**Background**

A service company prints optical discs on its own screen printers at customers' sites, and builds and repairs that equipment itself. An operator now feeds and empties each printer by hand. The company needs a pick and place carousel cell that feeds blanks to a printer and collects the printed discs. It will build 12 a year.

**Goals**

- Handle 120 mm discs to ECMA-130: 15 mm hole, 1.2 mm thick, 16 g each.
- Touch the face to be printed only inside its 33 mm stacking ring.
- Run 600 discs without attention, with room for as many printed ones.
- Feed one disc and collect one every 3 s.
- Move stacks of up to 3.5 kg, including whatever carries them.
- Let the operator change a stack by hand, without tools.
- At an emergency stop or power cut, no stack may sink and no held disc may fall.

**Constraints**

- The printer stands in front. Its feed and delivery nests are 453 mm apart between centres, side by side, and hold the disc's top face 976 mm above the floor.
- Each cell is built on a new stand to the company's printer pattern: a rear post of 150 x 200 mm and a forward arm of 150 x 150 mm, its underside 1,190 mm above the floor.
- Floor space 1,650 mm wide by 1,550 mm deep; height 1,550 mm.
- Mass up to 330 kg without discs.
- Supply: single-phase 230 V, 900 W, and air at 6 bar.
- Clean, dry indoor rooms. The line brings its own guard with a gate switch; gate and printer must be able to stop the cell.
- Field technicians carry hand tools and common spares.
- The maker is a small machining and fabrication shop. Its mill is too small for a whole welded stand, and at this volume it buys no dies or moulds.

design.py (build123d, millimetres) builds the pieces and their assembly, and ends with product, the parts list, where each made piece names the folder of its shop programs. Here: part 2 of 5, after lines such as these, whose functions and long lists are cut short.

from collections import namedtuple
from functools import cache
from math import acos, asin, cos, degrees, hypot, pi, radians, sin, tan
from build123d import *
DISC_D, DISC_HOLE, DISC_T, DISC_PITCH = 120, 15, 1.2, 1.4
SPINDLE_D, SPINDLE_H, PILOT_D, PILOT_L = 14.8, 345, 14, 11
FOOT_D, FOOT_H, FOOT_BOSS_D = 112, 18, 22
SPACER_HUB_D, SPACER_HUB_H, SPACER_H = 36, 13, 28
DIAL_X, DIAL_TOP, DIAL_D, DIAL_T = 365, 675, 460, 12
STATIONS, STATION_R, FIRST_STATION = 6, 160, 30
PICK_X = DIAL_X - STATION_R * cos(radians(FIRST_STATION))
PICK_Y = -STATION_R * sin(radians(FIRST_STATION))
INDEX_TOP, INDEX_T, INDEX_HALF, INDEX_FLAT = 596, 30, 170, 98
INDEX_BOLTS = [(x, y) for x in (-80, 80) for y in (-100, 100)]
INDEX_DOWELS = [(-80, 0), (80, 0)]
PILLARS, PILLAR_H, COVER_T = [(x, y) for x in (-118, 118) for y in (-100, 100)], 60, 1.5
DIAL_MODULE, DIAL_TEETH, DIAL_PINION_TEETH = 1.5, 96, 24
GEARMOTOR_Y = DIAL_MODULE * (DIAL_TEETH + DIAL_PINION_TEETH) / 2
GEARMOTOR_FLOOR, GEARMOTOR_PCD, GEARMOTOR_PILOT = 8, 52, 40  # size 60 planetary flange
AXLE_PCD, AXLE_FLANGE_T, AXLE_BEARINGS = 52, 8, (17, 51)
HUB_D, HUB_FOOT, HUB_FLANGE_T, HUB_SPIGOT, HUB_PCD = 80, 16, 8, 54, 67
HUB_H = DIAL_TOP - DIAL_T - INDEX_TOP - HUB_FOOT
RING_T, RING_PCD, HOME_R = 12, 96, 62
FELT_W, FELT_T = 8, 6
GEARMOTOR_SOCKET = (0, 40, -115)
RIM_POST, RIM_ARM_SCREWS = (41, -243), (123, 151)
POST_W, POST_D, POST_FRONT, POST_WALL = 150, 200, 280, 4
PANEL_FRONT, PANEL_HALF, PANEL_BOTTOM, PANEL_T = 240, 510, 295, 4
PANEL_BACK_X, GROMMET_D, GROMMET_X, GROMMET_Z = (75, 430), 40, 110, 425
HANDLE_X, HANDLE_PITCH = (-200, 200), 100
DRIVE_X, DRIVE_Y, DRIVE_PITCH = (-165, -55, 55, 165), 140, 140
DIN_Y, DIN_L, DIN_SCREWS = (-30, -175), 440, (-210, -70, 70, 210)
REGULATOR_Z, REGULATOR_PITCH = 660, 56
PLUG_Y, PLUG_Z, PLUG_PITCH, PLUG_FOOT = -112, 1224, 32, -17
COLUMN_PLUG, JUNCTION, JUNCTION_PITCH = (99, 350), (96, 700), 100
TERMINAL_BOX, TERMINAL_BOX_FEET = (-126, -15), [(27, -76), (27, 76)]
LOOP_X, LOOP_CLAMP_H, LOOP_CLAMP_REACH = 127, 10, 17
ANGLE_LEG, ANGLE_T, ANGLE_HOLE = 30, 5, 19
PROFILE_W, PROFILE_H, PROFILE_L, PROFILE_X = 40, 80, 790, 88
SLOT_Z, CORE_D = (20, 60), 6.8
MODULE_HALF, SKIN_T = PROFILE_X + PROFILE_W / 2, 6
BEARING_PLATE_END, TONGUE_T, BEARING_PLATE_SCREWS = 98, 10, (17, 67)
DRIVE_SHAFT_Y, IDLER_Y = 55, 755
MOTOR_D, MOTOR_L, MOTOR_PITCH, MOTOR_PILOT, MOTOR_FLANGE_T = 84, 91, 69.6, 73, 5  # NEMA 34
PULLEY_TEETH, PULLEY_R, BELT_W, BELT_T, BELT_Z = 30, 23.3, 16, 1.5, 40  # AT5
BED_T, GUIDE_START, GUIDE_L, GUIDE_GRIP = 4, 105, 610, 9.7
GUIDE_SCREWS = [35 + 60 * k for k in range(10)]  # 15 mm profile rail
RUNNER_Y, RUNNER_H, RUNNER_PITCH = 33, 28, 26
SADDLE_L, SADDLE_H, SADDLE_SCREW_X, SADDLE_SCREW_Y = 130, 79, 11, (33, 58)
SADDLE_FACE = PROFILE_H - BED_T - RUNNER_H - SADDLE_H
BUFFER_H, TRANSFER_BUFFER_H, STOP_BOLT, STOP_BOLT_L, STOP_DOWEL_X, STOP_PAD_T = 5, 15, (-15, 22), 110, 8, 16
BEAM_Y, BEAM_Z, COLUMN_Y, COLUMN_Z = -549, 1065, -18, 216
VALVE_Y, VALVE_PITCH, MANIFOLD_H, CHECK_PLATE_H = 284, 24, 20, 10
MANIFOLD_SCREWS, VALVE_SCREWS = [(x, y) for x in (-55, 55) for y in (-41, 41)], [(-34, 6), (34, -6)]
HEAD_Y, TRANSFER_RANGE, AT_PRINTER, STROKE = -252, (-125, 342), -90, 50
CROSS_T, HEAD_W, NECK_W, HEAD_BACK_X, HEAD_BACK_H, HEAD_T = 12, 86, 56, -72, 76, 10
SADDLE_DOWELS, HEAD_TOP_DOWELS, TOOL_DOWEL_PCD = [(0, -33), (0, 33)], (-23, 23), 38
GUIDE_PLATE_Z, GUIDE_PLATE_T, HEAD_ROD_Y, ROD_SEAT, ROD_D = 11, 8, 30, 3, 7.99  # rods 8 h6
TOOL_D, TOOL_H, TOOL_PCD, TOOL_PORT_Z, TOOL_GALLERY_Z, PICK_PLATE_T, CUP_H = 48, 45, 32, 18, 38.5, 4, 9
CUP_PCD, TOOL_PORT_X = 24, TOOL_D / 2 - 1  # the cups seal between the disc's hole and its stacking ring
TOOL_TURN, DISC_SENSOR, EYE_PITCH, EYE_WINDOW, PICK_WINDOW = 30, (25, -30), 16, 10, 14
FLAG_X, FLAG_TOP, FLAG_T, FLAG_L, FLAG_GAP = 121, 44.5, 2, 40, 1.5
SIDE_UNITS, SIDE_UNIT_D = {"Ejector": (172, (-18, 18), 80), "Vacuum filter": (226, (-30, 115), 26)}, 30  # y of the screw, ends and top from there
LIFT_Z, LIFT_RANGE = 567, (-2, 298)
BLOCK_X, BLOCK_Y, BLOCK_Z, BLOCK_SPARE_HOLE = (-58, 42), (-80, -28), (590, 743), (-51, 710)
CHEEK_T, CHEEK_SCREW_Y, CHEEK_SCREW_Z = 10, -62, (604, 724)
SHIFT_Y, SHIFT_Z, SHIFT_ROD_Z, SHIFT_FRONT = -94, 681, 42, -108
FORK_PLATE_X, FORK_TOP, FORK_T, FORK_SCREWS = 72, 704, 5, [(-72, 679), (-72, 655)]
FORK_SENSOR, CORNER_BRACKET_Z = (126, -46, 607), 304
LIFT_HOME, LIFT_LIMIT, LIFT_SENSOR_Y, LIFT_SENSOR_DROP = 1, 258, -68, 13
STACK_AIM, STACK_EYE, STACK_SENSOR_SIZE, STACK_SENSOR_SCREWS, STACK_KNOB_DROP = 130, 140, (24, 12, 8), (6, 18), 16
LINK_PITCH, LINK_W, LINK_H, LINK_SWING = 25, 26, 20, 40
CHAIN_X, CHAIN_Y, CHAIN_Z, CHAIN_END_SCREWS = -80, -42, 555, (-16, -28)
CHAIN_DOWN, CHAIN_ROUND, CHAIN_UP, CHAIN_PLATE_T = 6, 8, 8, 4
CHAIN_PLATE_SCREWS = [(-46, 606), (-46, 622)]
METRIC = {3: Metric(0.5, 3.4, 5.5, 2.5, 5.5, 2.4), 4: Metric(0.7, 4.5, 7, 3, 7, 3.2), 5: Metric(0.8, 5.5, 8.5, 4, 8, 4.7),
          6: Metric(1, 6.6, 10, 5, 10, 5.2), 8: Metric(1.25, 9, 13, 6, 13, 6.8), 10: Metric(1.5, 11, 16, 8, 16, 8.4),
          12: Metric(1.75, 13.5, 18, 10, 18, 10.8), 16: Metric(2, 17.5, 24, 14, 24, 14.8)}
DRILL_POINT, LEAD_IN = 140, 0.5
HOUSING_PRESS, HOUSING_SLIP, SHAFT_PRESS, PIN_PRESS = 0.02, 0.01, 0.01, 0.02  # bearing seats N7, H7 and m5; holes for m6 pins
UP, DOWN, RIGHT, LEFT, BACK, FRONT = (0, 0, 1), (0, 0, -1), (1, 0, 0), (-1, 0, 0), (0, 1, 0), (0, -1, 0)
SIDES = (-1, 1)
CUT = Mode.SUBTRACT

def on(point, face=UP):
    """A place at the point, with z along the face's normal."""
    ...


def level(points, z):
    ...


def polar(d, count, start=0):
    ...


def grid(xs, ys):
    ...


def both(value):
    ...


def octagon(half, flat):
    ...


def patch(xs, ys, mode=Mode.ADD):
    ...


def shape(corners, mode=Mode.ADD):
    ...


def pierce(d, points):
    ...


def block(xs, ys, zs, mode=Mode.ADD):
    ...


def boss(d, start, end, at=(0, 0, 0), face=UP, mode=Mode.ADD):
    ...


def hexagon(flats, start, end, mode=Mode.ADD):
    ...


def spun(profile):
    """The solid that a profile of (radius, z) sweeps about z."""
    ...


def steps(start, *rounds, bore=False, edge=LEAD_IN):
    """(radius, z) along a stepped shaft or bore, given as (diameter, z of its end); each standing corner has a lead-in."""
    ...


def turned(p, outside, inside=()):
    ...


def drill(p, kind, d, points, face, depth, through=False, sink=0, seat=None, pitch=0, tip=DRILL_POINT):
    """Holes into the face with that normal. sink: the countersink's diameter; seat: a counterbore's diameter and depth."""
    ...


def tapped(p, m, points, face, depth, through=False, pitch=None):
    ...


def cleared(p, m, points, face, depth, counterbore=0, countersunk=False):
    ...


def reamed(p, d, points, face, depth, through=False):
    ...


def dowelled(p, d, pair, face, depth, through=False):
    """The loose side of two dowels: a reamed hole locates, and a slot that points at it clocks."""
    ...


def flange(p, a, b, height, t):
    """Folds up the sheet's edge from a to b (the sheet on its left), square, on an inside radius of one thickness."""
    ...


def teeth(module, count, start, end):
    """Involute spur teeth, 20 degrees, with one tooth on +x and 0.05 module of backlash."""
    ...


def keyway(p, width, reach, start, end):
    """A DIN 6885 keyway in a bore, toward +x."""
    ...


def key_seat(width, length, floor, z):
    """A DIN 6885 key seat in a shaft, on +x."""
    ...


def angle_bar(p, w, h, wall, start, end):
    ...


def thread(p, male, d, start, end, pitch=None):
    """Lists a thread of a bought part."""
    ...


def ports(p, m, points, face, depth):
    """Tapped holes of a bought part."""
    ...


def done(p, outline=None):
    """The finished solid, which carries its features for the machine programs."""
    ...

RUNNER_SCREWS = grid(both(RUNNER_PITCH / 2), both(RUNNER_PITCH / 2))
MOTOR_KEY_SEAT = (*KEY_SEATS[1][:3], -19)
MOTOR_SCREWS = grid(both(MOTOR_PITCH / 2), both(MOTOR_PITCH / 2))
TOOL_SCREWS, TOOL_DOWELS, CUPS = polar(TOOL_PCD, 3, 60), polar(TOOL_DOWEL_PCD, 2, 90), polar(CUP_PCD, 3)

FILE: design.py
PLATE_SCREWS, PLATE_DOWELS = polar(TOOL_PCD, 3, 60 + TOOL_TURN), polar(TOOL_DOWEL_PCD, 2, 90 + TOOL_TURN)
EYE_SCREWS = [(DISC_SENSOR[0], DISC_SENSOR[1] + y) for y in both(EYE_PITCH / 2)]


@cache
def make_guide_plate():
    with BuildPart() as p:
        with BuildSketch() as outline:
            patch((-28, 34), both(HEAD_W / 2))
            chamfer(outline.vertices(), 2)
        extrude(amount=GUIDE_PLATE_T)
        tapped(p, 6, [(0, 0, GUIDE_PLATE_T)], UP, GUIDE_PLATE_T, True)
        drill(p, "drill", METRIC[4].clear, [(0, y, GUIDE_PLATE_T) for y in both(HEAD_ROD_Y)], UP, GUIDE_PLATE_T, True, seat=(8, ROD_SEAT))
        cleared(p, 4, level(PLATE_SCREWS, GUIDE_PLATE_T), UP, GUIDE_PLATE_T)
        dowelled(p, 4, level(PLATE_DOWELS, GUIDE_PLATE_T), UP, GUIDE_PLATE_T, True)
        cleared(p, 3, level(EYE_SCREWS, GUIDE_PLATE_T), UP, GUIDE_PLATE_T)
        drill(p, "drill", EYE_WINDOW, level([DISC_SENSOR], GUIDE_PLATE_T), UP, GUIDE_PLATE_T, True)
    return done(p, outline)


GALLERIES = [((x, y, TOOL_GALLERY_Z), (2 * x / TOOL_D, 2 * y / TOOL_D, 0)) for x, y in polar(TOOL_D, 3)]


@cache
def make_pick_tool():
    """The spindle's tip enters its bore. Three plugged galleries meet above that and lead down to the cups."""
    with BuildPart() as p:
        turned(p, steps(0, (TOOL_D, TOOL_H)))
        drill(p, "flat", 17, [(0, 0, 0)], DOWN, 35)  # a countersink would cut into the cups' seats
        tapped(p, 4, level(TOOL_SCREWS, TOOL_H), UP, 10)
        reamed(p, 4 - PIN_PRESS, level(TOOL_DOWELS, TOOL_H), UP, 9)
        tapped(p, 4, level(TOOL_SCREWS, 0), DOWN, 10)
        drill(p, "drill", 3.3, level(CUPS, 0), DOWN, TOOL_GALLERY_Z + 0.3)
        tapped(p, 4, level(CUPS, 0), DOWN, 7)
        for (mouth, face), (d, past, tip) in zip(GALLERIES, [(3, 3, DRILL_POINT), (2.5, 0, 118), (2.5, 0, 118)]):
            drill(p, "drill", d, [mouth], face, TOOL_D / 2 + past, tip=tip)
            tapped(p, 4, [mouth], face, 5.2)
        drill(p, "flat", 12, [(TOOL_D / 2, 0, TOOL_PORT_Z)], RIGHT, TOOL_D / 2 - TOOL_PORT_X)  # seat of the fitting's gasket
        drill(p, "drill", 2.5, [(TOOL_PORT_X, 0, TOOL_PORT_Z)], RIGHT, TOOL_PORT_X - CUP_PCD / 2)
        tapped(p, 5, [(TOOL_PORT_X, 0, TOOL_PORT_Z)], RIGHT, 5.5)
    return done(p)


@cache
def make_pick_plate():
    with BuildPart() as p:
        with BuildSketch() as flat:
            Circle(DISC_D / 2)
            pierce(17, [(0, 0)])
            with PolarLocations(CUP_PCD / 4, len(CUPS), TOOL_TURN):
                SlotCenterToCenter(CUP_PCD / 2, 8, mode=CUT)
            pierce(PICK_WINDOW, [DISC_SENSOR, (-DISC_SENSOR[0], DISC_SENSOR[1])])
        extrude(amount=PICK_PLATE_T)
        cleared(p, 4, level(PLATE_SCREWS, 0), DOWN, PICK_PLATE_T, countersunk=True)
    return done(p, flat)


# ---------------------------------------------------------------- lift carriage; its plates are drawn about the fork cylinder's height

SADDLE_FRONT = COLUMN_Y + SADDLE_FACE
BLOCK_SCREWS = grid(both(SADDLE_SCREW_X), [LIFT_Z + y for y in SADDLE_SCREW_Y])
BLOCK_POCKET = ((BLOCK_X[0] + 22, BLOCK_X[1] - 10), (BLOCK_Z[0] - SHIFT_Z, BLOCK_Z[1] - SHIFT_Z - 10), BLOCK_Y[1] - SADDLE_FRONT, 9)


def about_shift(points, z, y0=0):
    return [(a - y0, height - SHIFT_Z, z) for a, height in points]


@cache
def make_lift_block():
    """z runs from its back, where the saddle lies in a pocket, to its front."""
    deep = BLOCK_Y[1] - BLOCK_Y[0]
    xs, ys, pocket_depth, corner = BLOCK_POCKET
    with BuildPart() as p:
        with BuildSketch() as outline:
            patch(BLOCK_X, [z - SHIFT_Z for z in BLOCK_Z])
        extrude(amount=deep)
        with BuildSketch() as pocket:
            patch(xs, ys)
            fillet(pocket.vertices().group_by(Axis.Y)[-1], corner)
        extrude(amount=pocket_depth, mode=CUT)
        cleared(p, 6, about_shift(BLOCK_SCREWS, deep), UP, deep - pocket_depth, counterbore=7)
        tapped(p, 4, about_shift(CHAIN_PLATE_SCREWS + [BLOCK_SPARE_HOLE], deep), UP, 10)
        tapped(p, 6, [(BLOCK_X[1], z - SHIFT_Z, BLOCK_Y[1] - CHEEK_SCREW_Y) for z in CHEEK_SCREW_Z], RIGHT, 13)
    return done(p, outline)


@cache
def make_lift_cheek():
    with BuildPart() as p:
        with BuildSketch() as outline:
            patch((SHIFT_FRONT - SHIFT_Y, BLOCK_Y[1] - SHIFT_Y), [z - SHIFT_Z for z in BLOCK_Z])
        extrude(amount=CHEEK_T)
        tapped(p, 16, [(0, 0, CHEEK_T)], UP, CHEEK_T, True, pitch=1.5)  # ISO 6432 nose
        reamed(p, 12, [(0, y, CHEEK_T) for y in both(SHIFT_ROD_Z)], UP, CHEEK_T, True)
        cleared(p, 6, about_shift(grid([CHEEK_SCREW_Y], CHEEK_SCREW_Z), CHEEK_T, SHIFT_Y), UP, CHEEK_T)
    return done(p, outline)


@cache
def make_fork_plate():
    with BuildPart() as p:
        with BuildSketch() as outline:
            patch((SHIFT_FRONT - SHIFT_Y, 56), (-71, 54))
        extrude(amount=CHEEK_T)
        tapped(p, 6, [(0, 0, CHEEK_T)] + about_shift(FORK_SCREWS, CHEEK_T, SHIFT_Y), UP, CHEEK_T, True)
        drill(p, "drill", METRIC[4].clear, [(0, y, 0) for y in both(SHIFT_ROD_Z)], DOWN, CHEEK_T, True, seat=(8, ROD_SEAT))
    return done(p, outline)


@cache
def make_fork():
    """Drawn upside down about the middle of its mouth, which takes the spacer's hub."""
    heel = FORK_PLATE_X + CHEEK_T - (PICK_X - STROKE)
    root = heel + 2 * FORK_T
    with BuildPart() as p:
        with BuildSketch() as flat:
            shape([(root, -28), (-45, -28), (-30, -34), (13, -34), (13, 34), (-30, 34), (-45, 28), (root, 28)])
            with Locations((20, 0)):
                SlotCenterToCenter(40, SPACER_HUB_D + 4, mode=CUT)
            fillet(flat.vertices().group_by(Axis.X)[-1], 4)
        extrude(amount=FORK_T)
        flange(p, (root, 28), (root, -28), 60, FORK_T)
        cleared(p, 6, [(heel, PICK_Y - y, FORK_TOP - z) for y, z in FORK_SCREWS], LEFT, FORK_T)
    return done(p, flat)


STOP_POST_L = LIFT_Z + LIFT_RANGE[0] - SADDLE_L / 2 - BUFFER_H - COLUMN_Z - BEARING_PLATE_END
STOP_DOWEL_Z, STOP_BUFFER_Z = (TONGUE_T - SKIN_T) / 2, -17


@cache
def make_stop_post():
    """Stands on the column's foot plate, in the slot; z as the module's."""
    with BuildPart() as p:
        with BuildSketch(Plane.XY.offset(-28)) as outline:
            patch(both(15), (0, STOP_POST_L))
        extrude(amount=28 + TONGUE_T)
        reamed(p, 6 - PIN_PRESS, [(x, 0, STOP_DOWEL_Z) for x in both(STOP_DOWEL_X)], FRONT, 11)
        tapped(p, 6, [(0, STOP_POST_L, STOP_BUFFER_Z)], BACK, 10)
    return done(p, outline)


def chain_pins():
    """(y, z) of each pivot of the cable chain, and each link's heading from straight down."""
    headings = [0] * CHAIN_DOWN + [180 * (k + 1) / CHAIN_ROUND for k in range(CHAIN_ROUND)]
    out = CHAIN_Y - LINK_PITCH * sum(sin(radians(a)) for a in headings)
    lean = degrees(asin((BLOCK_Y[0] - CHAIN_PLATE_T - LINK_H / 2 - out) / (CHAIN_UP * LINK_PITCH)))
    headings += [180 + lean] * CHAIN_UP
    pins = [(CHAIN_Y, CHAIN_Z)]
    for a in headings:
        pins.append((pins[-1][0] - LINK_PITCH * sin(radians(a)), pins[-1][1] - LINK_PITCH * cos(radians(a))))
    return pins, headings


CHAIN_PINS, CHAIN_HEADINGS = chain_pins()
CHAIN_FOOT_Z = CHAIN_Z - sum(CHAIN_END_SCREWS) / 2


@cache
def make_chain_foot():
    """An angle round the column's left corner; the chain's fixed end hangs on its front leg."""
    with BuildPart() as p:
        angle_bar(p, 50, 50, ANGLE_T, -14, 14)
        tapped(p, 4, [(CHAIN_X + MODULE_HALF + ANGLE_T, 0, CHAIN_Z - y - CHAIN_FOOT_Z) for y in CHAIN_END_SCREWS], FRONT, ANGLE_T, True)
        cleared(p, 6, [(0, COLUMN_Y + SLOT_Z[0] - CHAIN_Y - LINK_H / 2, 0)], LEFT, ANGLE_T)
    return done(p)


@cache
def make_chain_plate():
    with BuildPart() as p:
        with BuildSketch() as flat:
            shape([(-36, -85), (-36, -28), (-93, -28), (-93, -57), (-62, -57), (-62, -85)])
            fillet(flat.vertices(), 2)
            pierce(METRIC[4].clear, [point[:2] for point in about_shift(CHAIN_PLATE_SCREWS, 0)])
        extrude(amount=CHAIN_PLATE_T)
        tapped(p, 4, about_shift([(CHAIN_X, CHAIN_PINS[-1][1] - y) for y in CHAIN_END_SCREWS], CHAIN_PLATE_T), UP, CHAIN_PLATE_T, True)
    return done(p, flat)


# ---------------------------------------------------------------- dials

AXLE_SCREWS, RING_SCREWS, HUB_SCREWS = polar(AXLE_PCD, 4, 45), polar(RING_PCD, 4, 45), polar(HUB_PCD, 4, 15)
DIAL_GEAR, DIAL_PINION = (DIAL_MODULE, DIAL_TEETH, 0, RING_T), (DIAL_MODULE, DIAL_PINION_TEETH, 12, 27)
HUB_DOWEL = polar(HUB_PCD, 1, 60)
GEARMOTOR_SCREWS = polar(GEARMOTOR_PCD, 4, 45)
STATION_AT = polar(2 * STATION_R, STATIONS, FIRST_STATION)


@cache
def make_index_plate():
    with BuildPart() as p:
        with BuildSketch(Plane.XY.offset(-INDEX_T)) as outline:
            shape(octagon(INDEX_HALF, INDEX_FLAT))
            fillet(outline.vertices(), 12)
        extrude(amount=INDEX_T)
        drill(p, "flat", 64, [(0, GEARMOTOR_Y, -INDEX_T)], DOWN, INDEX_T - GEARMOTOR_FLOOR)
        drill(p, "flat", GEARMOTOR_PILOT, [(0, GEARMOTOR_Y, 0)], UP, GEARMOTOR_FLOOR, True, GEARMOTOR_PILOT + 2 * LEAD_IN)
        drill(p, "flat", 30, [(0, 0, 0)], UP, 11, sink=30 + 2 * LEAD_IN)
        cleared(p, 5, [(x, GEARMOTOR_Y + y, 0) for x, y in GEARMOTOR_SCREWS], UP, GEARMOTOR_FLOOR)
        cleared(p, 8, level(INDEX_BOLTS, 0), UP, INDEX_T)
        reamed(p, 8 - PIN_PRESS, level(INDEX_DOWELS, -INDEX_T), DOWN, 12)
        tapped(p, 6, level(AXLE_SCREWS, 0), UP, 14)
        tapped(p, 5, level(PILLARS, 0), UP, 10)
        tapped(p, 8, [(0, -HOME_R, 0)], UP, 12, True, pitch=1)
        drill(p, "flat", 14, [(0, -HOME_R, -INDEX_T)], DOWN, INDEX_T - 12)
    return done(p, outline)


@cache
def make_index_cover():
    """Drawn upside down: a lid with eight skirts."""
    corners = octagon(INDEX_HALF - 2 - 2 * COVER_T, INDEX_FLAT - 2)
    with BuildPart() as p:
        with BuildSketch() as flat:
            shape(corners)
            pierce(HUB_D + 4, [(0, 0)])
            pierce(METRIC[5].clear, PILLARS)
        extrude(amount=COVER_T)
        for a, b in zip(corners, corners[1:] + corners[:1]):
            relief = (Vector(*b) - Vector(*a)).normalized() * 0.5
            flange(p, (a[0] + relief.X, a[1] + relief.Y), (b[0] - relief.X, b[1] - relief.Y), PILLAR_H + COVER_T - 0.5, COVER_T)
    return done(p, flat)


@cache
def make_felt_ring():
    """Drawn free; the dial squeezes it by 0.5, enough to keep dust out."""
    with BuildPart() as p:
        with BuildSketch() as flat:
            Circle(HUB_D / 2 + FELT_W)
            pierce(HUB_D + 0.2, [(0, 0)])
        extrude(amount=FELT_T)
    return done(p, flat)


@cache
def make_dial_axle():
    top = AXLE_BEARINGS[1] + 11.8
    with BuildPart() as p:
        turned(p, steps(-10, (29.96, 0), (70, AXLE_FLANGE_T), (31, AXLE_BEARINGS[0]), (25, top)))
        tapped(p, 8, [(0, 0, top)], UP, 16)
        cleared(p, 6, level(AXLE_SCREWS, 0), DOWN, AXLE_FLANGE_T)
    return done(p)


@cache
def make_bearing_spacer():
    length = AXLE_BEARINGS[1] - AXLE_BEARINGS[0] - 12
    with BuildPart() as p:
        turned(p, steps(0, (31, length), edge=0.3), steps(0, (25.2, length), bore=True, edge=0.3))
    return done(p)


@cache
def make_axle_washer():
    with BuildPart() as p:
        turned(p, steps(0, (31, 4), edge=0.3), steps(0, (METRIC[8].clear, 4), bore=True, edge=0.3))
    return done(p)


@cache
def make_dial_hub():
    lower, upper = AXLE_BEARINGS[0] + 12 - HUB_FOOT, AXLE_BEARINGS[1] - HUB_FOOT
    with BuildPart() as p:
        turned(p, steps(0, (110, HUB_FLANGE_T), (HUB_D - 0.05, HUB_H), (HUB_SPIGOT - 0.05, HUB_H + 10)),
               steps(0, (47 - HOUSING_PRESS, lower), (42, upper), (47 - HOUSING_PRESS, HUB_H + 10), bore=True))  # for bearings 6005
        tapped(p, 5, level(RING_SCREWS, 0), DOWN, HUB_FLANGE_T, True)
        tapped(p, 6, level(HUB_SCREWS, HUB_H), UP, 15)
        reamed(p, 6 - PIN_PRESS, level(HUB_DOWEL, HUB_H), UP, 11)
    return done(p)


@cache
def make_dial_gear():
    with BuildPart() as p:
        teeth(*DIAL_GEAR)
        boss(100, 0, RING_T, mode=CUT)
        turned(p, [(55, 0), (55, RING_T)], steps(0, (HUB_D, RING_T), bore=True))
        cleared(p, 5, level(RING_SCREWS, RING_T), UP, RING_T)
        reamed(p, 6 - PIN_PRESS, [(0, -HOME_R, RING_T)], UP, RING_T, True)
    return done(p)


@cache
def make_dial_pinion():
    with BuildPart() as p:
        teeth(*DIAL_PINION)
        boss(24, 12, 27, mode=CUT)
        turned(p, steps(0, (30, 27))[:-2] + [(15, 27)], steps(0, (14, 27), bore=True))
        keyway(p, 5, 9.3, 0, 27)
        tapped(p, 5, [(0, 15, 6)], BACK, 9, True)
    return done(p)


@cache
def make_dial():
    with BuildPart() as p:
        with BuildSketch() as outline:
            Circle(DIAL_D / 2)
        extrude(amount=DIAL_T)
        drill(p, "flat", HUB_SPIGOT, [(0, 0, DIAL_T)], UP, DIAL_T, True, HUB_SPIGOT + 2 * LEAD_IN)
        reamed(p, PILOT_D, level(STATION_AT, DIAL_T), UP, DIAL_T, True)
        cleared(p, 6, level(HUB_SCREWS, DIAL_T), UP, DIAL_T)
        reamed(p, 6, level(HUB_DOWEL, DIAL_T), UP, DIAL_T, True)
    return done(p, outline)


BOSS_TOP = FOOT_H + SPACER_HUB_H
SPINDLE_SEAT = (PILOT_D + 0.03, 0, BOSS_TOP)


@cache
def make_spindle():
    """Pressed into its base; the pilot under it drops into the dial."""
    with BuildPart() as p:
        shank = steps(-PILOT_L, (PILOT_D - 0.1, 0), SPINDLE_SEAT[::2], (SPINDLE_D, SPINDLE_H - 12))[:-2]
        shank[3] = (shank[3][0], 1.5)  # lead-in of the press fit
        turned(p, shank + [(SPINDLE_D / 2, SPINDLE_H - 12), (6, SPINDLE_H - 5), (4.2, SPINDLE_H - 1.5), (2, SPINDLE_H)])
    return done(p)


@cache
def make_spindle_base():
    """Its boss is as high as the spacer's hub: a spacer put on upside down, or discs without one, still pass over the fork."""
    with BuildPart() as p:
        turned(p, steps(0, (FOOT_D, FOOT_H), (FOOT_BOSS_D, BOSS_TOP), edge=1), steps(0, (PILOT_D, BOSS_TOP), bore=True, edge=0.3))
    return done(p)


@cache
def make_stack_spacer():
    with BuildPart() as p:  # hub
        turned(p, steps(0, (SPACER_HUB_D, SPACER_HUB_H), (DISC_D, SPACER_H)), steps(0, (FOOT_BOSS_D + 1, SPACER_HUB_H + 0.5), (DISC_HOLE, SPACER_H), bore=True))
    return done(p)


# ---------------------------------------------------------------- sensor mounts

RIM_ARM_T, RIM_POST_D, RIM_POST_L, SENSOR_BRACKET_H = 12, 11.9, 190, 30
RIM_SENSOR_Z = DIAL_TOP + FOOT_H / 2


@cache
def make_rim_arm():
    with BuildPart() as p:
        with BuildSketch() as flat:
            patch(both(14), (-16, RIM_ARM_SCREWS[1] + 12))
            fillet(flat.vertices(), 3)
        extrude(amount=RIM_ARM_T)
        cleared(p, 6, [(0, y, RIM_ARM_T) for y in (0, *RIM_ARM_SCREWS)], UP, RIM_ARM_T)
    return done(p, flat)


@cache
def make_rim_post():
    with BuildPart() as p:
        turned(p, steps(0, (RIM_POST_D, RIM_POST_L)))
        tapped(p, 6, [(0, 0, 0)], DOWN, 12)
    return done(p)


@cache
def make_rim_clamp():
    """Slides on the rim post and holds the spindle sensor, which looks along +y."""
    with BuildPart() as p:
        with BuildSketch(Plane.XY.offset(-9)) as outline:
            patch((-RIM_POST[0] - 9, 11), (-5, 10))
            patch(both(11), (-13, 10))
            fillet(outline.vertices().sort_by_distance((-11, -5, 0))[0], 6)
        extrude(amount=18)
        reamed(p, 12, [(0, 0, 9)], UP, 18, True)
        tapped(p, 5, [(0, -13, 0)], FRONT, 8, True)
        tapped(p, 8, [(-RIM_POST[0], -5, 0)], FRONT, 15, True, pitch=1)
    return done(p, outline)


@cache
def make_sensor_bracket():
    with BuildPart() as p:
        angle_bar(p, 25, 40, 3, -12, 12)
        tapped(p, 8, [(FLAG_X - MODULE_HALF, 0, 0)], FRONT, 3, True, pitch=1)
        cleared(p, 6, [(0, SENSOR_BRACKET_H, 0)], LEFT, 3)
    return done(p)


@cache
def make_home_bracket():
    """For the lift's home and, turned over, its upper limit; the slot sets the switching height."""
    reach = LIFT_SENSOR_Y - COLUMN_Y - SLOT_Z[0]
    with BuildPart() as p:
        with BuildSketch() as flat:
            patch((reach, 12), both(11))
            patch((reach - 11, reach + 11), (-LIFT_SENSOR_DROP - 11, 11))
            fillet(flat.vertices(), 2)
            SlotCenterToCenter(4, METRIC[6].clear, rotation=90, mode=CUT)
        extrude(amount=3)
        tapped(p, 8, [(reach, -LIFT_SENSOR_DROP, 3)], UP, 3, True, pitch=1)
    return done(p, flat)


FORK_BRACKET_Z = FORK_SENSOR[2] - 12


@cache
def make_fork_sensor_bracket():
    """Its sensor looks up at the fork plate when the fork is in and the lift is down."""
    reach = COLUMN_Y + SLOT_Z[0] - FORK_SENSOR[1]
    with BuildPart() as p:
        angle_bar(p, 25, 25, 3, -reach - 10, 10)
        tapped(p, 8, [(FORK_SENSOR[0] - MODULE_HALF, 0, -reach)], FRONT, 3, True, pitch=1)
        cleared(p, 6, [(0, 14, 0)], LEFT, 3)
    return done(p)


def behind_lens(distance):
    """(x, y) on a stack sensor's axis, from the front slot in the column's side."""
    x, y = polar(2 * (STACK_EYE + distance), 1, STACK_AIM)[0]
    return PICK_X + x - MODULE_HALF, PICK_Y + y - COLUMN_Y - SLOT_Z[0]


@cache
def make_stack_bracket():
    """Lies along the column's side, where it is set for height; its sensor hangs under the level leg and meets the discs' rims square on."""
    with BuildPart() as p:
        angle_bar(p, 30, 30, 3, -12, 48)
        cleared(p, 6, [(0, STACK_KNOB_DROP, 0)], LEFT, 3)
        cleared(p, 3, [(x, 0, y) for x, y in map(behind_lens, STACK_SENSOR_SCREWS)], FRONT, 3)
    return done(p)


@cache
def make_corner_bracket():
    """Screwed to both slots of the column's side, it reaches round the corner of the foot plate."""
    with BuildPart() as p:
        angle_bar(p, 80, 25, 3, -10, 10)
        cleared(p, 6, [(3 + SKIN_T + z, 0, 0) for z in SLOT_Z], FRONT, 3)
    return done(p)


# ---------------------------------------------------------------- standard parts

def shank(m, length):
    tip = min(0.12 * m, 0.6)
    return [(m / 2, tip - length), (m / 2 - tip, -length), (0, -length)]


@cache
def make_cap_screw(m, length):
    r = METRIC[m].head / 2
    with BuildPart() as p:
        add(spun([(0, m), (0.9 * r, m), (r, 0.9 * m), (r, 0), (m / 2, 0), *shank(m, length)]))
        hexagon(METRIC[m].key, 0.45 * m, m, CUT)
    return done(p)


@cache
def make_button_screw(m, length):
    r, h = {5: 4.75, 6: 5.25, 8: 7}[m], 0.55 * m
    with BuildPart() as p:
        add(spun([(0, h), (0.45 * r, h), (0.9 * r, 0.4 * h), (r, 0.15 * h), (r, 0), (m / 2, 0), *shank(m, length)]))
        hexagon(METRIC[m].key - 1, 0.3 * h, h, CUT)
    return done(p)


@cache
def make_sunk_screw(m, length):
    with BuildPart() as p:
        add(spun([(0, 0), (1.12 * m, 0), (m / 2, -0.62 * m), *shank(m, length)]))
        hexagon(METRIC[m].key - 1, -0.4 * m, 0, CUT)
    return done(p)


@cache
def make_set_screw(m, length):
    with BuildPart() as p:
        add(spun([(0, 0), (m / 2, 0), *shank(m, length)]))
        hexagon(m / 2, -0.4 * m, 0, CUT)
    return done(p)


@cache
def make_hexagon_bolt(m, length):
    with BuildPart() as p:
        add(spun([(0, 0), (m / 2, 0), *shank(m, length)]))
        hexagon(METRIC[m].flats, 0, 0.64 * m)
    return done(p)


@cache
def make_nut(m, thin=False):
    height = m / 2 if thin else METRIC[m].nut
    with BuildPart() as p:
        hexagon(METRIC[m].flats, 0, height)
        boss(m, 0, height, mode=CUT)
    return done(p)


@cache
def make_pin(d, start, end):
    with BuildPart() as p:
        turned(p, steps(start, (d, end), edge=min(0.1 * d, 0.6)))
    return done(p)


@cache
def make_ring(bore, outside, width):
    with BuildPart() as p:
        boss(outside, 0, width)
        boss(bore, 0, width, mode=CUT)
    return done(p)


@cache
def make_bearing_ring(bore, parting, outside, width, outer):
    """The outer ring carries the balls, drawn as one band that runs in the inner ring's groove"""
    play = 0.05 * outer
    r, near, far = parting / 2 + play, width / 3 + play / 2, 2 * width / 3 - play / 2
    seat = outside / 2 if outer else bore / 2
    with BuildPart() as p:
        add(spun([(seat, 0), (r, 0), (r, near), (r - 0.6, near), (r - 0.6, far), (r, far), (r, width), (seat, width)]))
    return done(p)


@cache
def make_clinch_nut():
    with BuildPart() as p:
        boss(8.7, 0, 2)
        boss(6.4, -0.9, 0)
        boss(5, -0.9, 2, mode=CUT)
    return done(p)


@cache
def make_rivet_nut():
    with BuildPart() as p:  # without its small countersunk head and the bulge that setting raises
        boss(11, -16, 0)
        boss(9, -5, 0, mode=CUT)
        ports(p, 8, [(0, 0, -5)], UP, 11)
    return done(p)


@cache
def make_slot_nut():
    """For the 8 mm slot, which runs along y; z = 0 is the profile's face. Its sprung ball bears on the slot's floor and keeps it where it is put."""
    half = [(3.9, -1), (3.9, -4), (7, -4), (7, -8.5), (5, -10.5)]
    with BuildPart() as p:
        with BuildSketch(Plane.XZ):
            shape(half + [(-x, z) for x, z in half[::-1]])
        extrude(amount=9, both=True)
        with Locations((0, 6, -10.5)):
            Sphere(2)
        ports(p, 6, [(0, 0, -1)], UP, 9.5)
    return done(p)


@cache
def make_key(width, length):
    with BuildPart() as p:
        with BuildSketch(Plane.YZ):
            SlotOverall(length, width, rotation=90)
        extrude(amount=width)
    return done(p)


@cache
def make_levelling_foot():
    with BuildPart() as p:
        add(spun([(0, 0), (35, 0), (35, 8), (12, 18), (8, 18), (8, 81), (7, 82), (0, 82)]))
        hexagon(8, 76, 82, CUT)
        thread(p, True, 16, (0, 0, 18), (0, 0, 82))
    return done(p)


@cache
def make_buffer(height):
    with BuildPart() as p:
        boss(20, 0, height)
        boss(6, -8, 0)
        thread(p, True, 6, (0, 0, 0), (0, 0, -8))
    return done(p)


@cache
def make_pillar():
    with BuildPart() as p:
        hexagon(8, 0, PILLAR_H)
        boss(5, -8, 0)
        thread(p, True, 5, (0, 0, 0), (0, 0, -8))
        ports(p, 5, [(0, 0, PILLAR_H)], UP, 12)
    return done(p)


@cache
def make_knob():
    with BuildPart() as p:
        boss(12, 0, 6)
        boss(22, 6, 16)
        for x, y in polar(26, 6):
            boss(7, 6, 16, (x, y, 0), mode=CUT)
        boss(6, -12, 0)
        thread(p, True, 6, (0, 0, 0), (0, 0, -12))
    return done(p)


@cache
def make_door_peg():
    with BuildPart() as p:
        add(spun([(0, 6), (5.5, 6), (6.5, 5), (6.5, 3), (4, 3), (4, 0), (2.5, 0), *shank(5, 7)]))
        hexagon(3, 3.5, 6, CUT)
        thread(p, True, 5, (0, 0, 0), (0, 0, -7))
    return done(p)


@cache
def make_door_handle():
    with BuildPart() as p:
        with BuildSketch(Plane.YZ) as bow:
            patch(both(HANDLE_PITCH / 2 + 6), (0, 40))
            patch(both(HANDLE_PITCH / 2 - 6), (0, 30), CUT)
            fillet(bow.vertices().filter_by_position(Axis.Y, 29, 41), 10)
        extrude(amount=7, both=True)
        ports(p, 5, [(0, y, 0) for y in both(HANDLE_PITCH / 2)], DOWN, 10)
    return done(p)


# ---------------------------------------------------------------- bought drive parts

@cache
def make_guide_rail():
    """15 mm profile rail, standing on z = 0."""
    with BuildPart() as p:
        block(both(7.5), (0, GUIDE_L), (0, 15))
        for side in SIDES:
            block((side * 5.5, side * 7.5), (0, GUIDE_L), (7, 11), CUT)
        with Locations(*[(0, y, 15) for y in GUIDE_SCREWS]):
            CounterBoreHole(2.25, 3.75, 15 - GUIDE_GRIP)
    return done(p)


@cache
def make_runner_block():
    with BuildPart() as p:
        block(both(17), both(20), (4.3, RUNNER_H))
        block(both(16.5), both(30.5), (4.8, RUNNER_H - 1))  # ball returns and wipers
        block(both(7.53), both(31), (0, 15.03), CUT)
        for side in SIDES:
            block((side * 5.53, side * 8), both(30.5), (7.03, 10.97))
        ports(p, 4, level(RUNNER_SCREWS, RUNNER_H), UP, 6)
    return done(p)


@cache
def make_drive_pulley():
    with BuildPart() as p:
        with BuildSketch(Plane.XY.offset(-9)):
            Circle(PULLEY_R)
            with PolarLocations(PULLEY_R, PULLEY_TEETH):
                Trapezoid(3.8, 2.2, 65, rotation=90, mode=CUT)
        extrude(amount=18)
        boss(52, -11, -9)
        boss(52, 9, 11)
        boss(34, 11, 21)
        boss(14, -11, 21, mode=CUT)
        keyway(p, 5, 9.3, -11, 21)
        ports(p, 5, [(0, 17, 16)], BACK, 11)
    return done(p)


@cache
def make_belt():
    span = IDLER_Y - DRIVE_SHAFT_Y
    with BuildPart() as p:  # the back of the belt, without its teeth
        with BuildSketch():
            with Locations((0, span / 2)):
                SlotCenterToCenter(span, 2 * (PULLEY_R + BELT_T), rotation=90)
                SlotCenterToCenter(span, 2 * PULLEY_R, rotation=90, mode=CUT)
        extrude(amount=BELT_W / 2, both=True)
    return done(p)


@cache
def make_motor_flange():
    """The motor's front bell; the motor stands on z = 0 with its shaft down."""
    with BuildPart() as p:
        with BuildSketch():
            RectangleRounded(MOTOR_D + 1, MOTOR_D + 1, 7)
            pierce(METRIC[5].clear, MOTOR_SCREWS)
        extrude(amount=MOTOR_FLANGE_T)
        boss(MOTOR_PILOT - 0.05, -2, 0)
        boss(12.05, -2, MOTOR_FLANGE_T, mode=CUT)
    return done(p)


@cache
def make_motor_stator():
    with BuildPart() as p:
        boss(MOTOR_D, MOTOR_FLANGE_T, MOTOR_L - 11)
        boss(13, 0, MOTOR_D / 2 + 12, (0, 0, 64), LEFT)  # lead outlet
        boss(50, MOTOR_FLANGE_T, MOTOR_L - 11, mode=CUT)
    return done(p)


@cache
def make_motor_cap():
    with BuildPart() as p:
        boss(MOTOR_D + 1, MOTOR_L - 11, MOTOR_L)
        chamfer(p.edges().sort_by(Axis.Z)[-1], 1.5)
        boss(26, MOTOR_L - 1.5, MOTOR_L, mode=CUT)
        boss(12.05, MOTOR_L - 11, MOTOR_L - 3, mode=CUT)
    return done(p)


@cache
def make_motor_brake():
    """The lift motor's rear bell, with its spring-applied brake."""
    with BuildPart() as p:
        boss(MOTOR_D + 1, MOTOR_L - 11, MOTOR_L + 26)
        chamfer(p.edges().sort_by(Axis.Z)[-1], 2)
        boss(12.05, MOTOR_L - 11, MOTOR_L - 3, mode=CUT)
    return done(p)

@cache
def make_motor_rotor():
    with BuildPart() as p:
        boss(11.98, -31, MOTOR_L - 4)
        boss(49, MOTOR_FLANGE_T + 0.1, MOTOR_L - 11.1)
        key_seat(*MOTOR_KEY_SEAT)
    return done(p)


@cache
def make_gearmotor():
    """Size 60 planetary gearbox on a NEMA 23 stepper; it hangs under z = 0."""
    with BuildPart() as p:
        block(both(28.5), both(28.5), (-131, -55))
        chamfer(p.edges().filter_by(Axis.Z), 5)
        boss(60, -55, 0)
        boss(GEARMOTOR_PILOT - 0.05, 0, 3)
        boss(17.06, -30, 3, mode=CUT)
        boss(30, -30, -20, mode=CUT)
        ports(p, 5, level(GEARMOTOR_SCREWS, 0), UP, 10)
        boss(12, -15, 0, GEARMOTOR_SOCKET, BACK)  # keyed M12 socket, IEC 61076-2-101
        thread(p, True, 12, Vector(GEARMOTOR_SOCKET) - Vector(0, 10, 0), GEARMOTOR_SOCKET, 1)
    return done(p)


@cache
def make_gearmotor_shaft():
    with BuildPart() as p:
        boss(29, -29.9, -20.1)
        boss(17, -29, 18)
        boss(13.98, 18, 45)
        block((0, 9), both(2.49), (21, 43))  # its key
    return done(p)


def link_sides(outer, inner):
    """Side plates of a chain link: the outer ones with their eye at y = outer, the inner ones with their pin at y = inner."""
    w, r = LINK_W / 2, LINK_H / 2
    for side in SIDES:
        if outer is not None:
            boss(LINK_H, w - 2, w, (0, outer, 0), (side, 0, 0))
            block((side * (w - 2), side * w), (outer, outer + 14.7), both(r))
            boss(6.2, w - 2, w, (0, outer, 0), (side, 0, 0), CUT)
        if inner is not None:
            boss(LINK_H, w - 4.2, w - 2.2, (0, inner, 0), (side, 0, 0))
            block((side * (w - 4.2), side * (w - 2.2)), (inner - 14.7, inner), both(r))
            boss(6, w - 2.2, w - 0.3, (0, inner, 0), (side, 0, 0))
        middle = outer + LINK_PITCH / 2 if inner is None else inner - LINK_PITCH / 2
        block((side * (w - 4.6), side * w), (middle - 2.2, middle + 2.2), both(r))


@cache
def make_chain_link():
    with BuildPart() as p:
        link_sides(0, LINK_PITCH)
        for side in SIDES:
            block(both(LINK_W / 2 - 4.5), (4, LINK_PITCH - 4), (side * (LINK_H / 2 - 2), side * LINK_H / 2))
    return done(p)


@cache
def make_chain_end(moving):
    """An end bracket, with its pivot at the origin and a tab for two screws on +z."""
    way = -1 if moving else 1
    with BuildPart() as p:
        link_sides(*((0, None) if moving else (None, 0)))
        block(both(LINK_W / 2), (-way * 10.3, -way * 35), (LINK_H / 2 - 3, LINK_H / 2))
        for y in CHAIN_END_SCREWS:
            boss(METRIC[4].clear, 0, LINK_H, (0, way * y, 0), mode=CUT)
    return done(p)


# ---------------------------------------------------------------- bought air parts and sensors

SIDE_PORTS, AIR_OUTLETS = (9, 27), (-15, -27, -39)
PISTON_ROOM = 26
PICK_CYLINDER, SHIFT_CYLINDER = (16, 105, True), (12, 145)  # bore, length
PICK_ROD, SHIFT_ROD = (PICK_CYLINDER[0], 100), (SHIFT_CYLINDER[0], 115)
COLLARS = {"Rod collar": (16, 8), "Rod knob": (24, 10)}


@cache
def make_cylinder(bore, length, end_port=False):
    """Round cylinder with an ISO 6432 nose thread: shoulder on z = 0, nose down, ports toward +x or, the rear one, in its end."""
    with BuildPart() as p:
        boss(bore + 1.5, 0, length)
        boss(19, 0, 16)
        boss(19, length - 14, length)
        boss(16, -12, 0)
        thread(p, True, 16, (0, 0, 0), (0, 0, -12), 1.5)
        boss(bore, PISTON_ROOM, PISTON_ROOM + STROKE + 10, mode=CUT)
        boss(6.06, -12, PISTON_ROOM, mode=CUT)
        ports(p, 5, [(0, 0, length)] * end_port, UP, 5)
        for z in (7,) if end_port else (7, length - 7):
            block((6, 9.5), both(4.5), (z - 4.5, z + 4.5))
            ports(p, 5, [(9.5, 0, z)], RIGHT, 5)
    return done(p)


@cache
def make_piston_rod(bore, length):
    with BuildPart() as p:
        boss(6, 0, length)
        boss(bore - 0.06, length, length + 10)
        thread(p, True, 6, (0, 0, 16), (0, 0, 0))
    return done(p)


@cache
def make_guide_rod(length):
    with BuildPart() as p:
        turned(p, steps(0, (ROD_D, length), edge=0.3))
        ports(p, 4, [(0, 0, 0)], DOWN, 10)
    return done(p)


@cache
def make_rod_collar(d, width):
    with BuildPart() as p:
        turned(p, steps(0, (d, width)), [(4, 0), (4, width)])
        ports(p, 4, [(d / 2, 0, width / 2)], RIGHT, d / 2 - 3)
    return done(p)


@cache
def make_fitting():
    """Push-in fitting for 6 mm tube."""
    with BuildPart() as p:
        hexagon(9, 0, 6)
        boss(10, 6, 16)
        boss(5, -4, 0)
        boss(2.5, -4, 16, mode=CUT)
        boss(6, 8, 16, mode=CUT)
        thread(p, True, 5, (0, 0, 0), (0, 0, -4))
    return done(p)


@cache
def make_elbow(needle=False):
    """Swivel elbow, plain or with a throttle needle on z; its tube leaves along +x."""
    with BuildPart() as p:
        boss(10, 0, 15)
        if needle:
            boss(6, 15, 23)
        boss(9, 0, 18, (0, 0, 8), RIGHT)
        boss(6, 10, 18, (0, 0, 8), RIGHT, CUT)
        boss(5, -4, 0)
        boss(2.5, -4, 9, mode=CUT)
        boss(4, 0, 18, (0, 0, 8), RIGHT, CUT)
        thread(p, True, 5, (0, 0, 0), (0, 0, -4))
    return done(p)


@cache
def make_reed_switch(bore):
    with BuildPart() as p:
        block(both(3), (bore / 2 - 0.5, bore / 2 + 6.5), both(11))
        boss(bore + 1.5, -11, 11, mode=CUT)
    return done(p)


@cache
def make_switch_band(bore):
    with BuildPart() as p:
        with BuildSketch():
            for wall, mode in ((0.4, Mode.ADD), (0, CUT)):
                Circle(bore / 2 + 0.75 + wall, mode=mode)
                patch(both(3 + wall), (0, bore / 2 + 6.5 + wall), mode)
        extrude(amount=3, both=True)
    return done(p)


@cache
def make_vacuum_cup():
    reach = PICK_PLATE_T + CUP_H
    with BuildPart() as p:
        bellows = [(3.3 if k % 2 else 2, 6 + 1.4 * k) for k in range(5)]
        add(spun([(1, -5), (2, -5), (2, 0), (3.5, 0), (3.5, 5), *bellows, (3, reach), (2.5, reach), (1, 11.5)]))
        thread(p, True, 4, (0, 0, 0), (0, 0, -5))
    return done(p)


@cache
def make_valve_manifold():
    with BuildPart() as p:
        block(both(80), both(46), (0, MANIFOLD_H))
        for x, y in MANIFOLD_SCREWS:
            boss(METRIC[4].clear, 0, MANIFOLD_H, (x, y, 0), mode=CUT)
        ports(p, 3, [(x, y + k * VALVE_PITCH, MANIFOLD_H) for k in (-1, 0, 1) for x, y in VALVE_SCREWS], UP, 8)
        ports(p, 5, [(80, 0, MANIFOLD_H / 2)], RIGHT, 8)
        ports(p, 5, [(-80, y, MANIFOLD_H / 2) for y in both(VALVE_PITCH)], LEFT, 8)  # exhausts
    return done(p)


@cache
def make_silencer():
    with BuildPart() as p:
        hexagon(8, 0, 4)
        boss(7, 4, 12)
        boss(5, -5, 0)
        thread(p, True, 5, (0, 0, 0), (0, 0, -5))
    return done(p)


@cache
def make_check_plate():
    """Lies between manifold and valve; its two pilot-operated check valves lock both cylinder lines whenever the valve is centred or the air is off."""
    with BuildPart() as p:
        block(both(49), both(11), (0, CHECK_PLATE_H))
        for x, y in VALVE_SCREWS:
            boss(METRIC[3].clear, 0, CHECK_PLATE_H, (x, y, 0), mode=CUT)
    return done(p)


@cache
def make_valve():
    with BuildPart() as p:
        block(both(50), both(11), (CHECK_PLATE_H, 35))
        chamfer(p.edges().filter_by(Axis.X).group_by(Axis.Z)[-1], 1)
        for x, y in VALVE_SCREWS:
            boss(METRIC[3].clear, 0, 35, (x, y, 0), mode=CUT)
        ports(p, 5, [(x, 0, 35) for x in both(14)], UP, 6)
    return done(p)


@cache
def make_valve_coil():
    with BuildPart() as p:
        block((0, 28), both(11), (2, 34))
        block((3, 25), both(9), (34, 52))  # its plug
        fillet(p.edges().filter_by(Axis.Z).group_by(Axis.X)[-1], 3)
        boss(9, 28, 33, (0, 0, 18), RIGHT)
    return done(p)


@cache
def make_side_unit(ends, top):
    """Ejector or vacuum filter on the beam's side: one M6 screw through it at the origin, two ports on top."""
    with BuildPart() as p:
        block((0, SIDE_UNIT_D), ends, (-7, top))
        chamfer(p.edges().filter_by(Axis.Z), 3)
        boss(METRIC[6].clear, 0, SIDE_UNIT_D, face=RIGHT, mode=CUT)
        ports(p, 5, [(SIDE_UNIT_D / 2, ends[0] + y, top) for y in SIDE_PORTS], UP, 6)
    return done(p)


@cache
def make_regulator():
    """Filter regulator with gauge and soft-start dump valve; its bracket lies on x = 0. The ejectors' two outlets lie ahead of that valve."""
    with BuildPart() as p:
        block((-3, 0), both(36), both(12))
        block((-48, -3), both(22), both(20))
        boss(34, -95, 60, (-26, 0, 0))
        boss(36, 48, 64, face=LEFT)
        for y in both(REGULATOR_PITCH / 2):
            boss(METRIC[4].clear, 0, 3, (0, y, 0), LEFT, CUT)
        boss(12, 22, 50, (-27, 0, 12), BACK)  # ISO 6150 B plug for the shop's air hose
        boss(6, 22, 50, (-27, 0, 12), BACK, CUT)
        ports(p, 5, [(x, -22, 0) for x in AIR_OUTLETS], FRONT, 5)
    return done(p)


SENSOR_L, SHORT_SENSOR_L = 60, 38


@cache
def make_proximity_sensor(length):
    """Its face is on z = 0 and looks down."""
    with BuildPart() as p:
        boss(8, 0, length)
        thread(p, True, 8, (0, 0, length), (0, 0, 0), 1)
    return done(p)


@cache
def make_photo_sensor():
    with BuildPart() as p:
        block(both(8), both(11), (0, 30))
        chamfer(p.edges().filter_by(Axis.Z), 1.5)
        boss(5, 0, 1, mode=CUT)
        ports(p, 3, [(0, y, 0) for y in both(EYE_PITCH / 2)], DOWN, 10)
    return done(p)


@cache
def make_stack_sensor():
    """Its lens is at the origin and looks along -x."""
    length, width, height = STACK_SENSOR_SIZE
    with BuildPart() as p:
        block((0, length), both(width / 2), both(height / 2))
        chamfer(p.edges().filter_by(Axis.Z), 1)
        boss(3, 0, 0.5, face=RIGHT, mode=CUT)
        ports(p, 3, [(x, 0, height / 2) for x in STACK_SENSOR_SCREWS], UP, height)
    return done(p)


# ---------------------------------------------------------------- bought electrics

CABLE_PLUGS, PLUG_GRIP, SOCKET_H = {"Sensor plug": (8, 16), "Cable plug": (12, 32), "Station plug": (12, 32), "Socket cap": (12, 3)}, 6, 16  # thread, length
BOX_SOCKETS = [(40, 13 * (k - 4.5), z) for z in (7, 20) for k in range(10)]
JUNCTION_SOCKETS = grid((-30, -10, 10, 30), (20, 38))


@cache
def make_cable_plug(m, length):
    """A keyed plug, IEC 61076-2; its coupling nut goes over a socket that ends at z = 0."""
    with BuildPart() as p:
        add(spun([(0, -PLUG_GRIP), (0.65 * m, -PLUG_GRIP), (0.65 * m, length / 2), (0.4 * m, length), (0, length)]))
        boss(m, -PLUG_GRIP, 0, mode=CUT)
        thread(p, False, m, (0, 0, -PLUG_GRIP), (0, 0, 0), 1)
    return done(p)


@cache
def make_panel_socket():
    with BuildPart() as p:
        hexagon(20, 0, 5)
        boss(16, -8, 0)
        boss(12, 5, SOCKET_H)
        boss(8.4, 7, SOCKET_H, mode=CUT)
        block((3, 5), both(0.7), (7, SOCKET_H))  # its key
        thread(p, True, 16, (0, 0, 0), (0, 0, -8), 1.5)
        thread(p, True, 12, (0, 0, 5), (0, 0, SOCKET_H), 1)
    return done(p)


@cache
def make_control_station():
    """Emergency stop, reset, start and stop, for the outside of the guard at the loading gate; its cable enters at the origin."""
    with BuildPart() as p:
        block(both(35), (20, 190), both(28))
        fillet(p.edges().filter_by(Axis.Z), 6)
        boss(18, 0, 20, face=BACK)
        for y in (42, 76, 110, 158):
            boss(28, 28, 40, (0, y, 0))
        boss(40, 40, 54, (0, 158, 0))
        fillet(p.edges().sort_by(Axis.Z)[-1], 5)
    return done(p)


@cache
def make_gland(m, cable):
    with BuildPart() as p:
        hexagon(m + 4, 0, 5)
        add(spun([(0, 5), (m / 2 + 2, 5), (m / 2 + 2, m + 4), (m / 2 - 1, m + 9), (0, m + 9)]))
        boss(m, -8, 0)
        boss(cable, -8, m + 9, mode=CUT)
        thread(p, True, m, (0, 0, 0), (0, 0, -8), 1.5)
    return done(p)


@cache
def make_gland_nut(m):
    with BuildPart() as p:
        hexagon(m + 5, 0, 5)
        boss(m, 0, 5, mode=CUT)
        thread(p, False, m, (0, 0, 0), (0, 0, 5), 1.5)
    return done(p)


@cache
def make_harness_plug():
    """A keyed round connector pair on a foot, which lies on x = 0."""
    with BuildPart() as p:
        block((0, 4), both(22), (PLUG_FOOT - 6, 8))
        block((4, 30), both(7), both(6))
        add(on((37, -40, 0), BACK) * spun([(0, -55), (7, -55), (11, -42), (11, -12), (13, -12), (13, 10), (11, 10), (11, 40), (7, 55), (0, 55)]))
        for y in both(PLUG_PITCH / 2):
            boss(METRIC[4].clear, 0, 4, (0, y, PLUG_FOOT), RIGHT, CUT)
    return done(p)


@cache
def make_junction_box():
    """Gathers the column's sensors; its keyed sockets look toward -x."""
    with BuildPart() as p:
        block(both(11), both(JUNCTION_PITCH / 2 + 6), (0, 4))
        block(both(11), both(JUNCTION_PITCH / 2 - 8), (4, 50))
        for y, z in JUNCTION_SOCKETS:
            boss(10, 11, 19, (0, y, z), LEFT)
        for y in both(JUNCTION_PITCH / 2):
            boss(METRIC[4].clear, 0, 4, (0, y, 0), mode=CUT)
    return done(p)


@cache
def make_terminal_box():
    """Lies on the beam's left edge with its lid clear of the arm, and shares the harness out; each valve coil, ejector and sensor has a keyed socket of its own."""
    with BuildPart() as p:
        block(both(40), both(68), (0, 28))
        fillet(p.edges().filter_by(Axis.Z), 3)
        for at in BOX_SOCKETS:
            boss(10, 0, 10, at, RIGHT)
        for x, y in TERMINAL_BOX_FEET:
            block((x - 8, x + 8), (y - 9, y + 9), (0, 4))
            boss(METRIC[4].clear, 0, 4, (x, y, 0), mode=CUT)
    return done(p)


@cache
def make_grommet():
    with BuildPart() as p:
        turned(p, steps(-3, (GROMMET_D + 5, 0), (GROMMET_D, PANEL_T), (GROMMET_D + 5, PANEL_T + 3)), steps(-3, (30, PANEL_T + 3), bore=True))
    return done(p)


@cache
def make_mains_plug():
    """CEE 7/7, with its cord's entry at the origin."""
    with BuildPart() as p:
        add(spun([(0, 0), (6, 0), (8, 25), (18.25, 40), (18.25, 62), (0, 62)]))
        for x in both(9.5):
            boss(4.8, 62, 81, (x, 0, 0))
    return done(p)


@cache
def make_earth_lug():
    """DIN 46234 ring lug; its barrel points along +y."""
    with BuildPart() as p:
        boss(11, 0, 1)
        block(both(2.5), (0, 18), (0, 1))
        boss(5, 10, 18, (0, 0, 2.8), BACK)
        boss(6.5, 0, 1, mode=CUT)
    return done(p)


CLIP_H = 11


@cache
def make_cable_clip():
    """A self-adhesive pad with a tie; the bundle runs along x."""
    with BuildPart() as p:
        block(both(8), both(8), (0, 3))
        boss(19, -2.5, 2.5, (0, 0, CLIP_H), RIGHT)
        boss(16, -2.5, 2.5, (0, 0, CLIP_H), RIGHT, CUT)
    return done(p)


@cache
def make_loop_clamp():
    """A rubber-lined P-clip; the bundle runs along y."""
    with BuildPart() as p:
        block((-LOOP_CLAMP_REACH - 6, 0), both(7.5), (0, 2))
        boss(2 * LOOP_CLAMP_H - 0.4, -7.5, 7.5, (0, 0, LOOP_CLAMP_H), BACK)
        boss(15, -7.5, 7.5, (0, 0, LOOP_CLAMP_H), BACK, CUT)
        boss(METRIC[5].clear, 0, 2, (-LOOP_CLAMP_REACH, 0, 0), mode=CUT)
    return done(p)


@cache
def make_cable_tie():
    """Drawn tight round a bundle along z."""
    with BuildPart() as p:
        boss(17, -1.8, 1.8)
        block((8, 13), both(3), both(2.8))
        boss(15, -3, 3, mode=CUT)
    return done(p)


@cache
def make_lead_tie():
    """Holds both reed switches' leads against the pick cylinder's rear cap, on -y."""
    with BuildPart() as p:
        with BuildSketch():
            for wall, mode in ((1, Mode.ADD), (0, CUT)):
                Circle(9.5 + wall, mode=mode)
                patch(both(2.5 + wall), (-12 - wall, 0), mode)
        extrude(amount=1.8, both=True)
    return done(p)


@cache
def make_stepper_drive():
    with BuildPart() as p:
        block(both(26), both(75), (0, 4))
        block((-12, 26), both(62), (4, 97))
        for x in (-25, -20, -15):
            block((x - 1, x + 1), both(62), (4, 97))  # fins
        block((6, 18), both(50), (97, 109))  # plug-in terminals
        for y in both(DRIVE_PITCH / 2):
            boss(METRIC[4].clear, 0, 4, (0, y, 0), mode=CUT)
    return done(p)


@cache
def make_din_rail():
    """EN 60715 top-hat rail, 35 x 7.5."""
    half = [(13.5, 0), (13.5, 6.5), (17.5, 6.5), (17.5, 7.5), (12.5, 7.5), (12.5, 1)]
    with BuildPart() as p:
        with BuildSketch(Plane.YZ):
            shape(half + [(-y, z) for y, z in half[::-1]])
        extrude(amount=DIN_L / 2, both=True)
        for x in DIN_SCREWS:
            boss(METRIC[4].clear, 0, 1, (x, 0, 0), mode=CUT)
    return done(p)


@cache
def make_din_device(width, height, depth):
    with BuildPart() as p:
        block(both(width / 2), both(height / 2), (4, depth - 15))
        block(both(width / 2), both(22.5), (depth - 15, depth))
        block(both(width), both(17.5), (6.5, 7.5), CUT)
        block(both(width), both(16), (4, 6.5), CUT)
    return done(p)


@cache
def make_panel_switch(knob):
    """A 22 mm panel device: its bezel bears on z = 0, its nut and contacts lie inside the cabinet's wall."""
    with BuildPart() as p:
        boss(30, 0, 12)
        boss(knob, 12, 26)
        fillet(p.edges().sort_by(Axis.Z)[-1], 5)
        boss(22, -12, 0)
        boss(20, -45, -12)
        thread(p, True, 22, (0, 0, 0), (0, 0, -12), 1.5)
    return done(p)


@cache
def make_stack(count):
    return make_ring(DISC_HOLE, DISC_D, count * DISC_PITCH)


@cache
def make_disc():
    with BuildPart() as p:
        boss(DISC_D, 0, DISC_T)
        boss(35, DISC_T, DISC_PITCH)  # stacking ring
        boss(33, DISC_T, DISC_PITCH, mode=CUT)
        boss(DISC_HOLE, 0, DISC_T, mode=CUT)
    return done(p)


# ---------------------------------------------------------------- where each copy goes, in the order of assembly

# Set screws, tie rods, cylinder noses and the screws of moving bodies go in with thread locker, which no join names
AT, BODIES, JOINS = {}, {"frame": []}, []


class Bench:
    """One sub-assembly: its frame in the product, the body that its copies belong to, and its steps."""

    def __init__(self, name, frame=Location(), body="frame"):
        self.name, self.frame, self.body, self.steps = name, frame, body, []

    def point(self, *at):
        return [round(v, 3) for v in (self.frame * Pos(*at)).position]

    def way(self, way):
        return [round(v, 6) for v in (self.frame * Pos(*way)).position - self.frame.position]

    def place(self, piece, places, body=None):
        before = len(AT.setdefault(piece, []))
        AT[piece] += [self.frame * place for place in (places if isinstance(places, list) else [places])]
        names = [f"{piece}-{k + 1}" for k in range(before, len(AT[piece]))]
        BODIES.setdefault(body or self.body, []).extend(names)
        return names

    def step(self, names, way=None, travel=60, **how):
        self.steps.append({"put": list(names), **({"from": self.way(way), "travel": travel} if way else {}), **how})
        return names

    def put(self, piece, places, way=None, travel=60, body=None):
        return self.step(self.place(piece, places, body), way, travel)

    def screw(self, piece, points, face, travel=45, body=None):
        return self.put(piece, [on(point, face) for point in points], face, travel, body)

    def bearing(self, size, place, way, inner, outer):
        return self.step(self.place(f"Bearing {size} inner", place, inner) + self.place(f"Bearing {size} outer", place, outer), way, 40)

    def aside(self, name, frame=Location(), body=None):
        return Bench(f"{self.name} {name}".strip(), self.frame * frame, body or self.body)

    def within(self, frame, body=None):
        """The same steps, seen from another frame."""
        view = self.aside("", frame, body)
        view.steps = self.steps
        return view

    def fit(self, group, way=None, travel=60, **how):
        self.steps.append({"group": group.name, "steps": group.steps})
        self.step(["@" + group.name], way, travel, **how)

    def dowel(self, size, points, face, depth, host):
        """Presses pins that deep into the host's face."""
        return join(self.put(f"Dowel {size}", [on(point, face) * Pos(0, 0, -depth) for point in points], face, 25), host, "press")


def join(copies, others, how):
    JOINS.extend([copy, other, how] for copy, other in zip(copies, others * len(copies)))
    return copies


FACING_BACK, FACING_FRONT = Rot(90, 180, 0), Rot(90, 0, 0)  # y up
FACING_RIGHT, LYING = Rot(90, 90, 0), Rot(-90, 0, 0)
OVER = Rot(0, 180, 0)
POST_Y, COLUMN_BACK = POST_FRONT + POST_D / 2, COLUMN_Y + PROFILE_H + SKIN_T
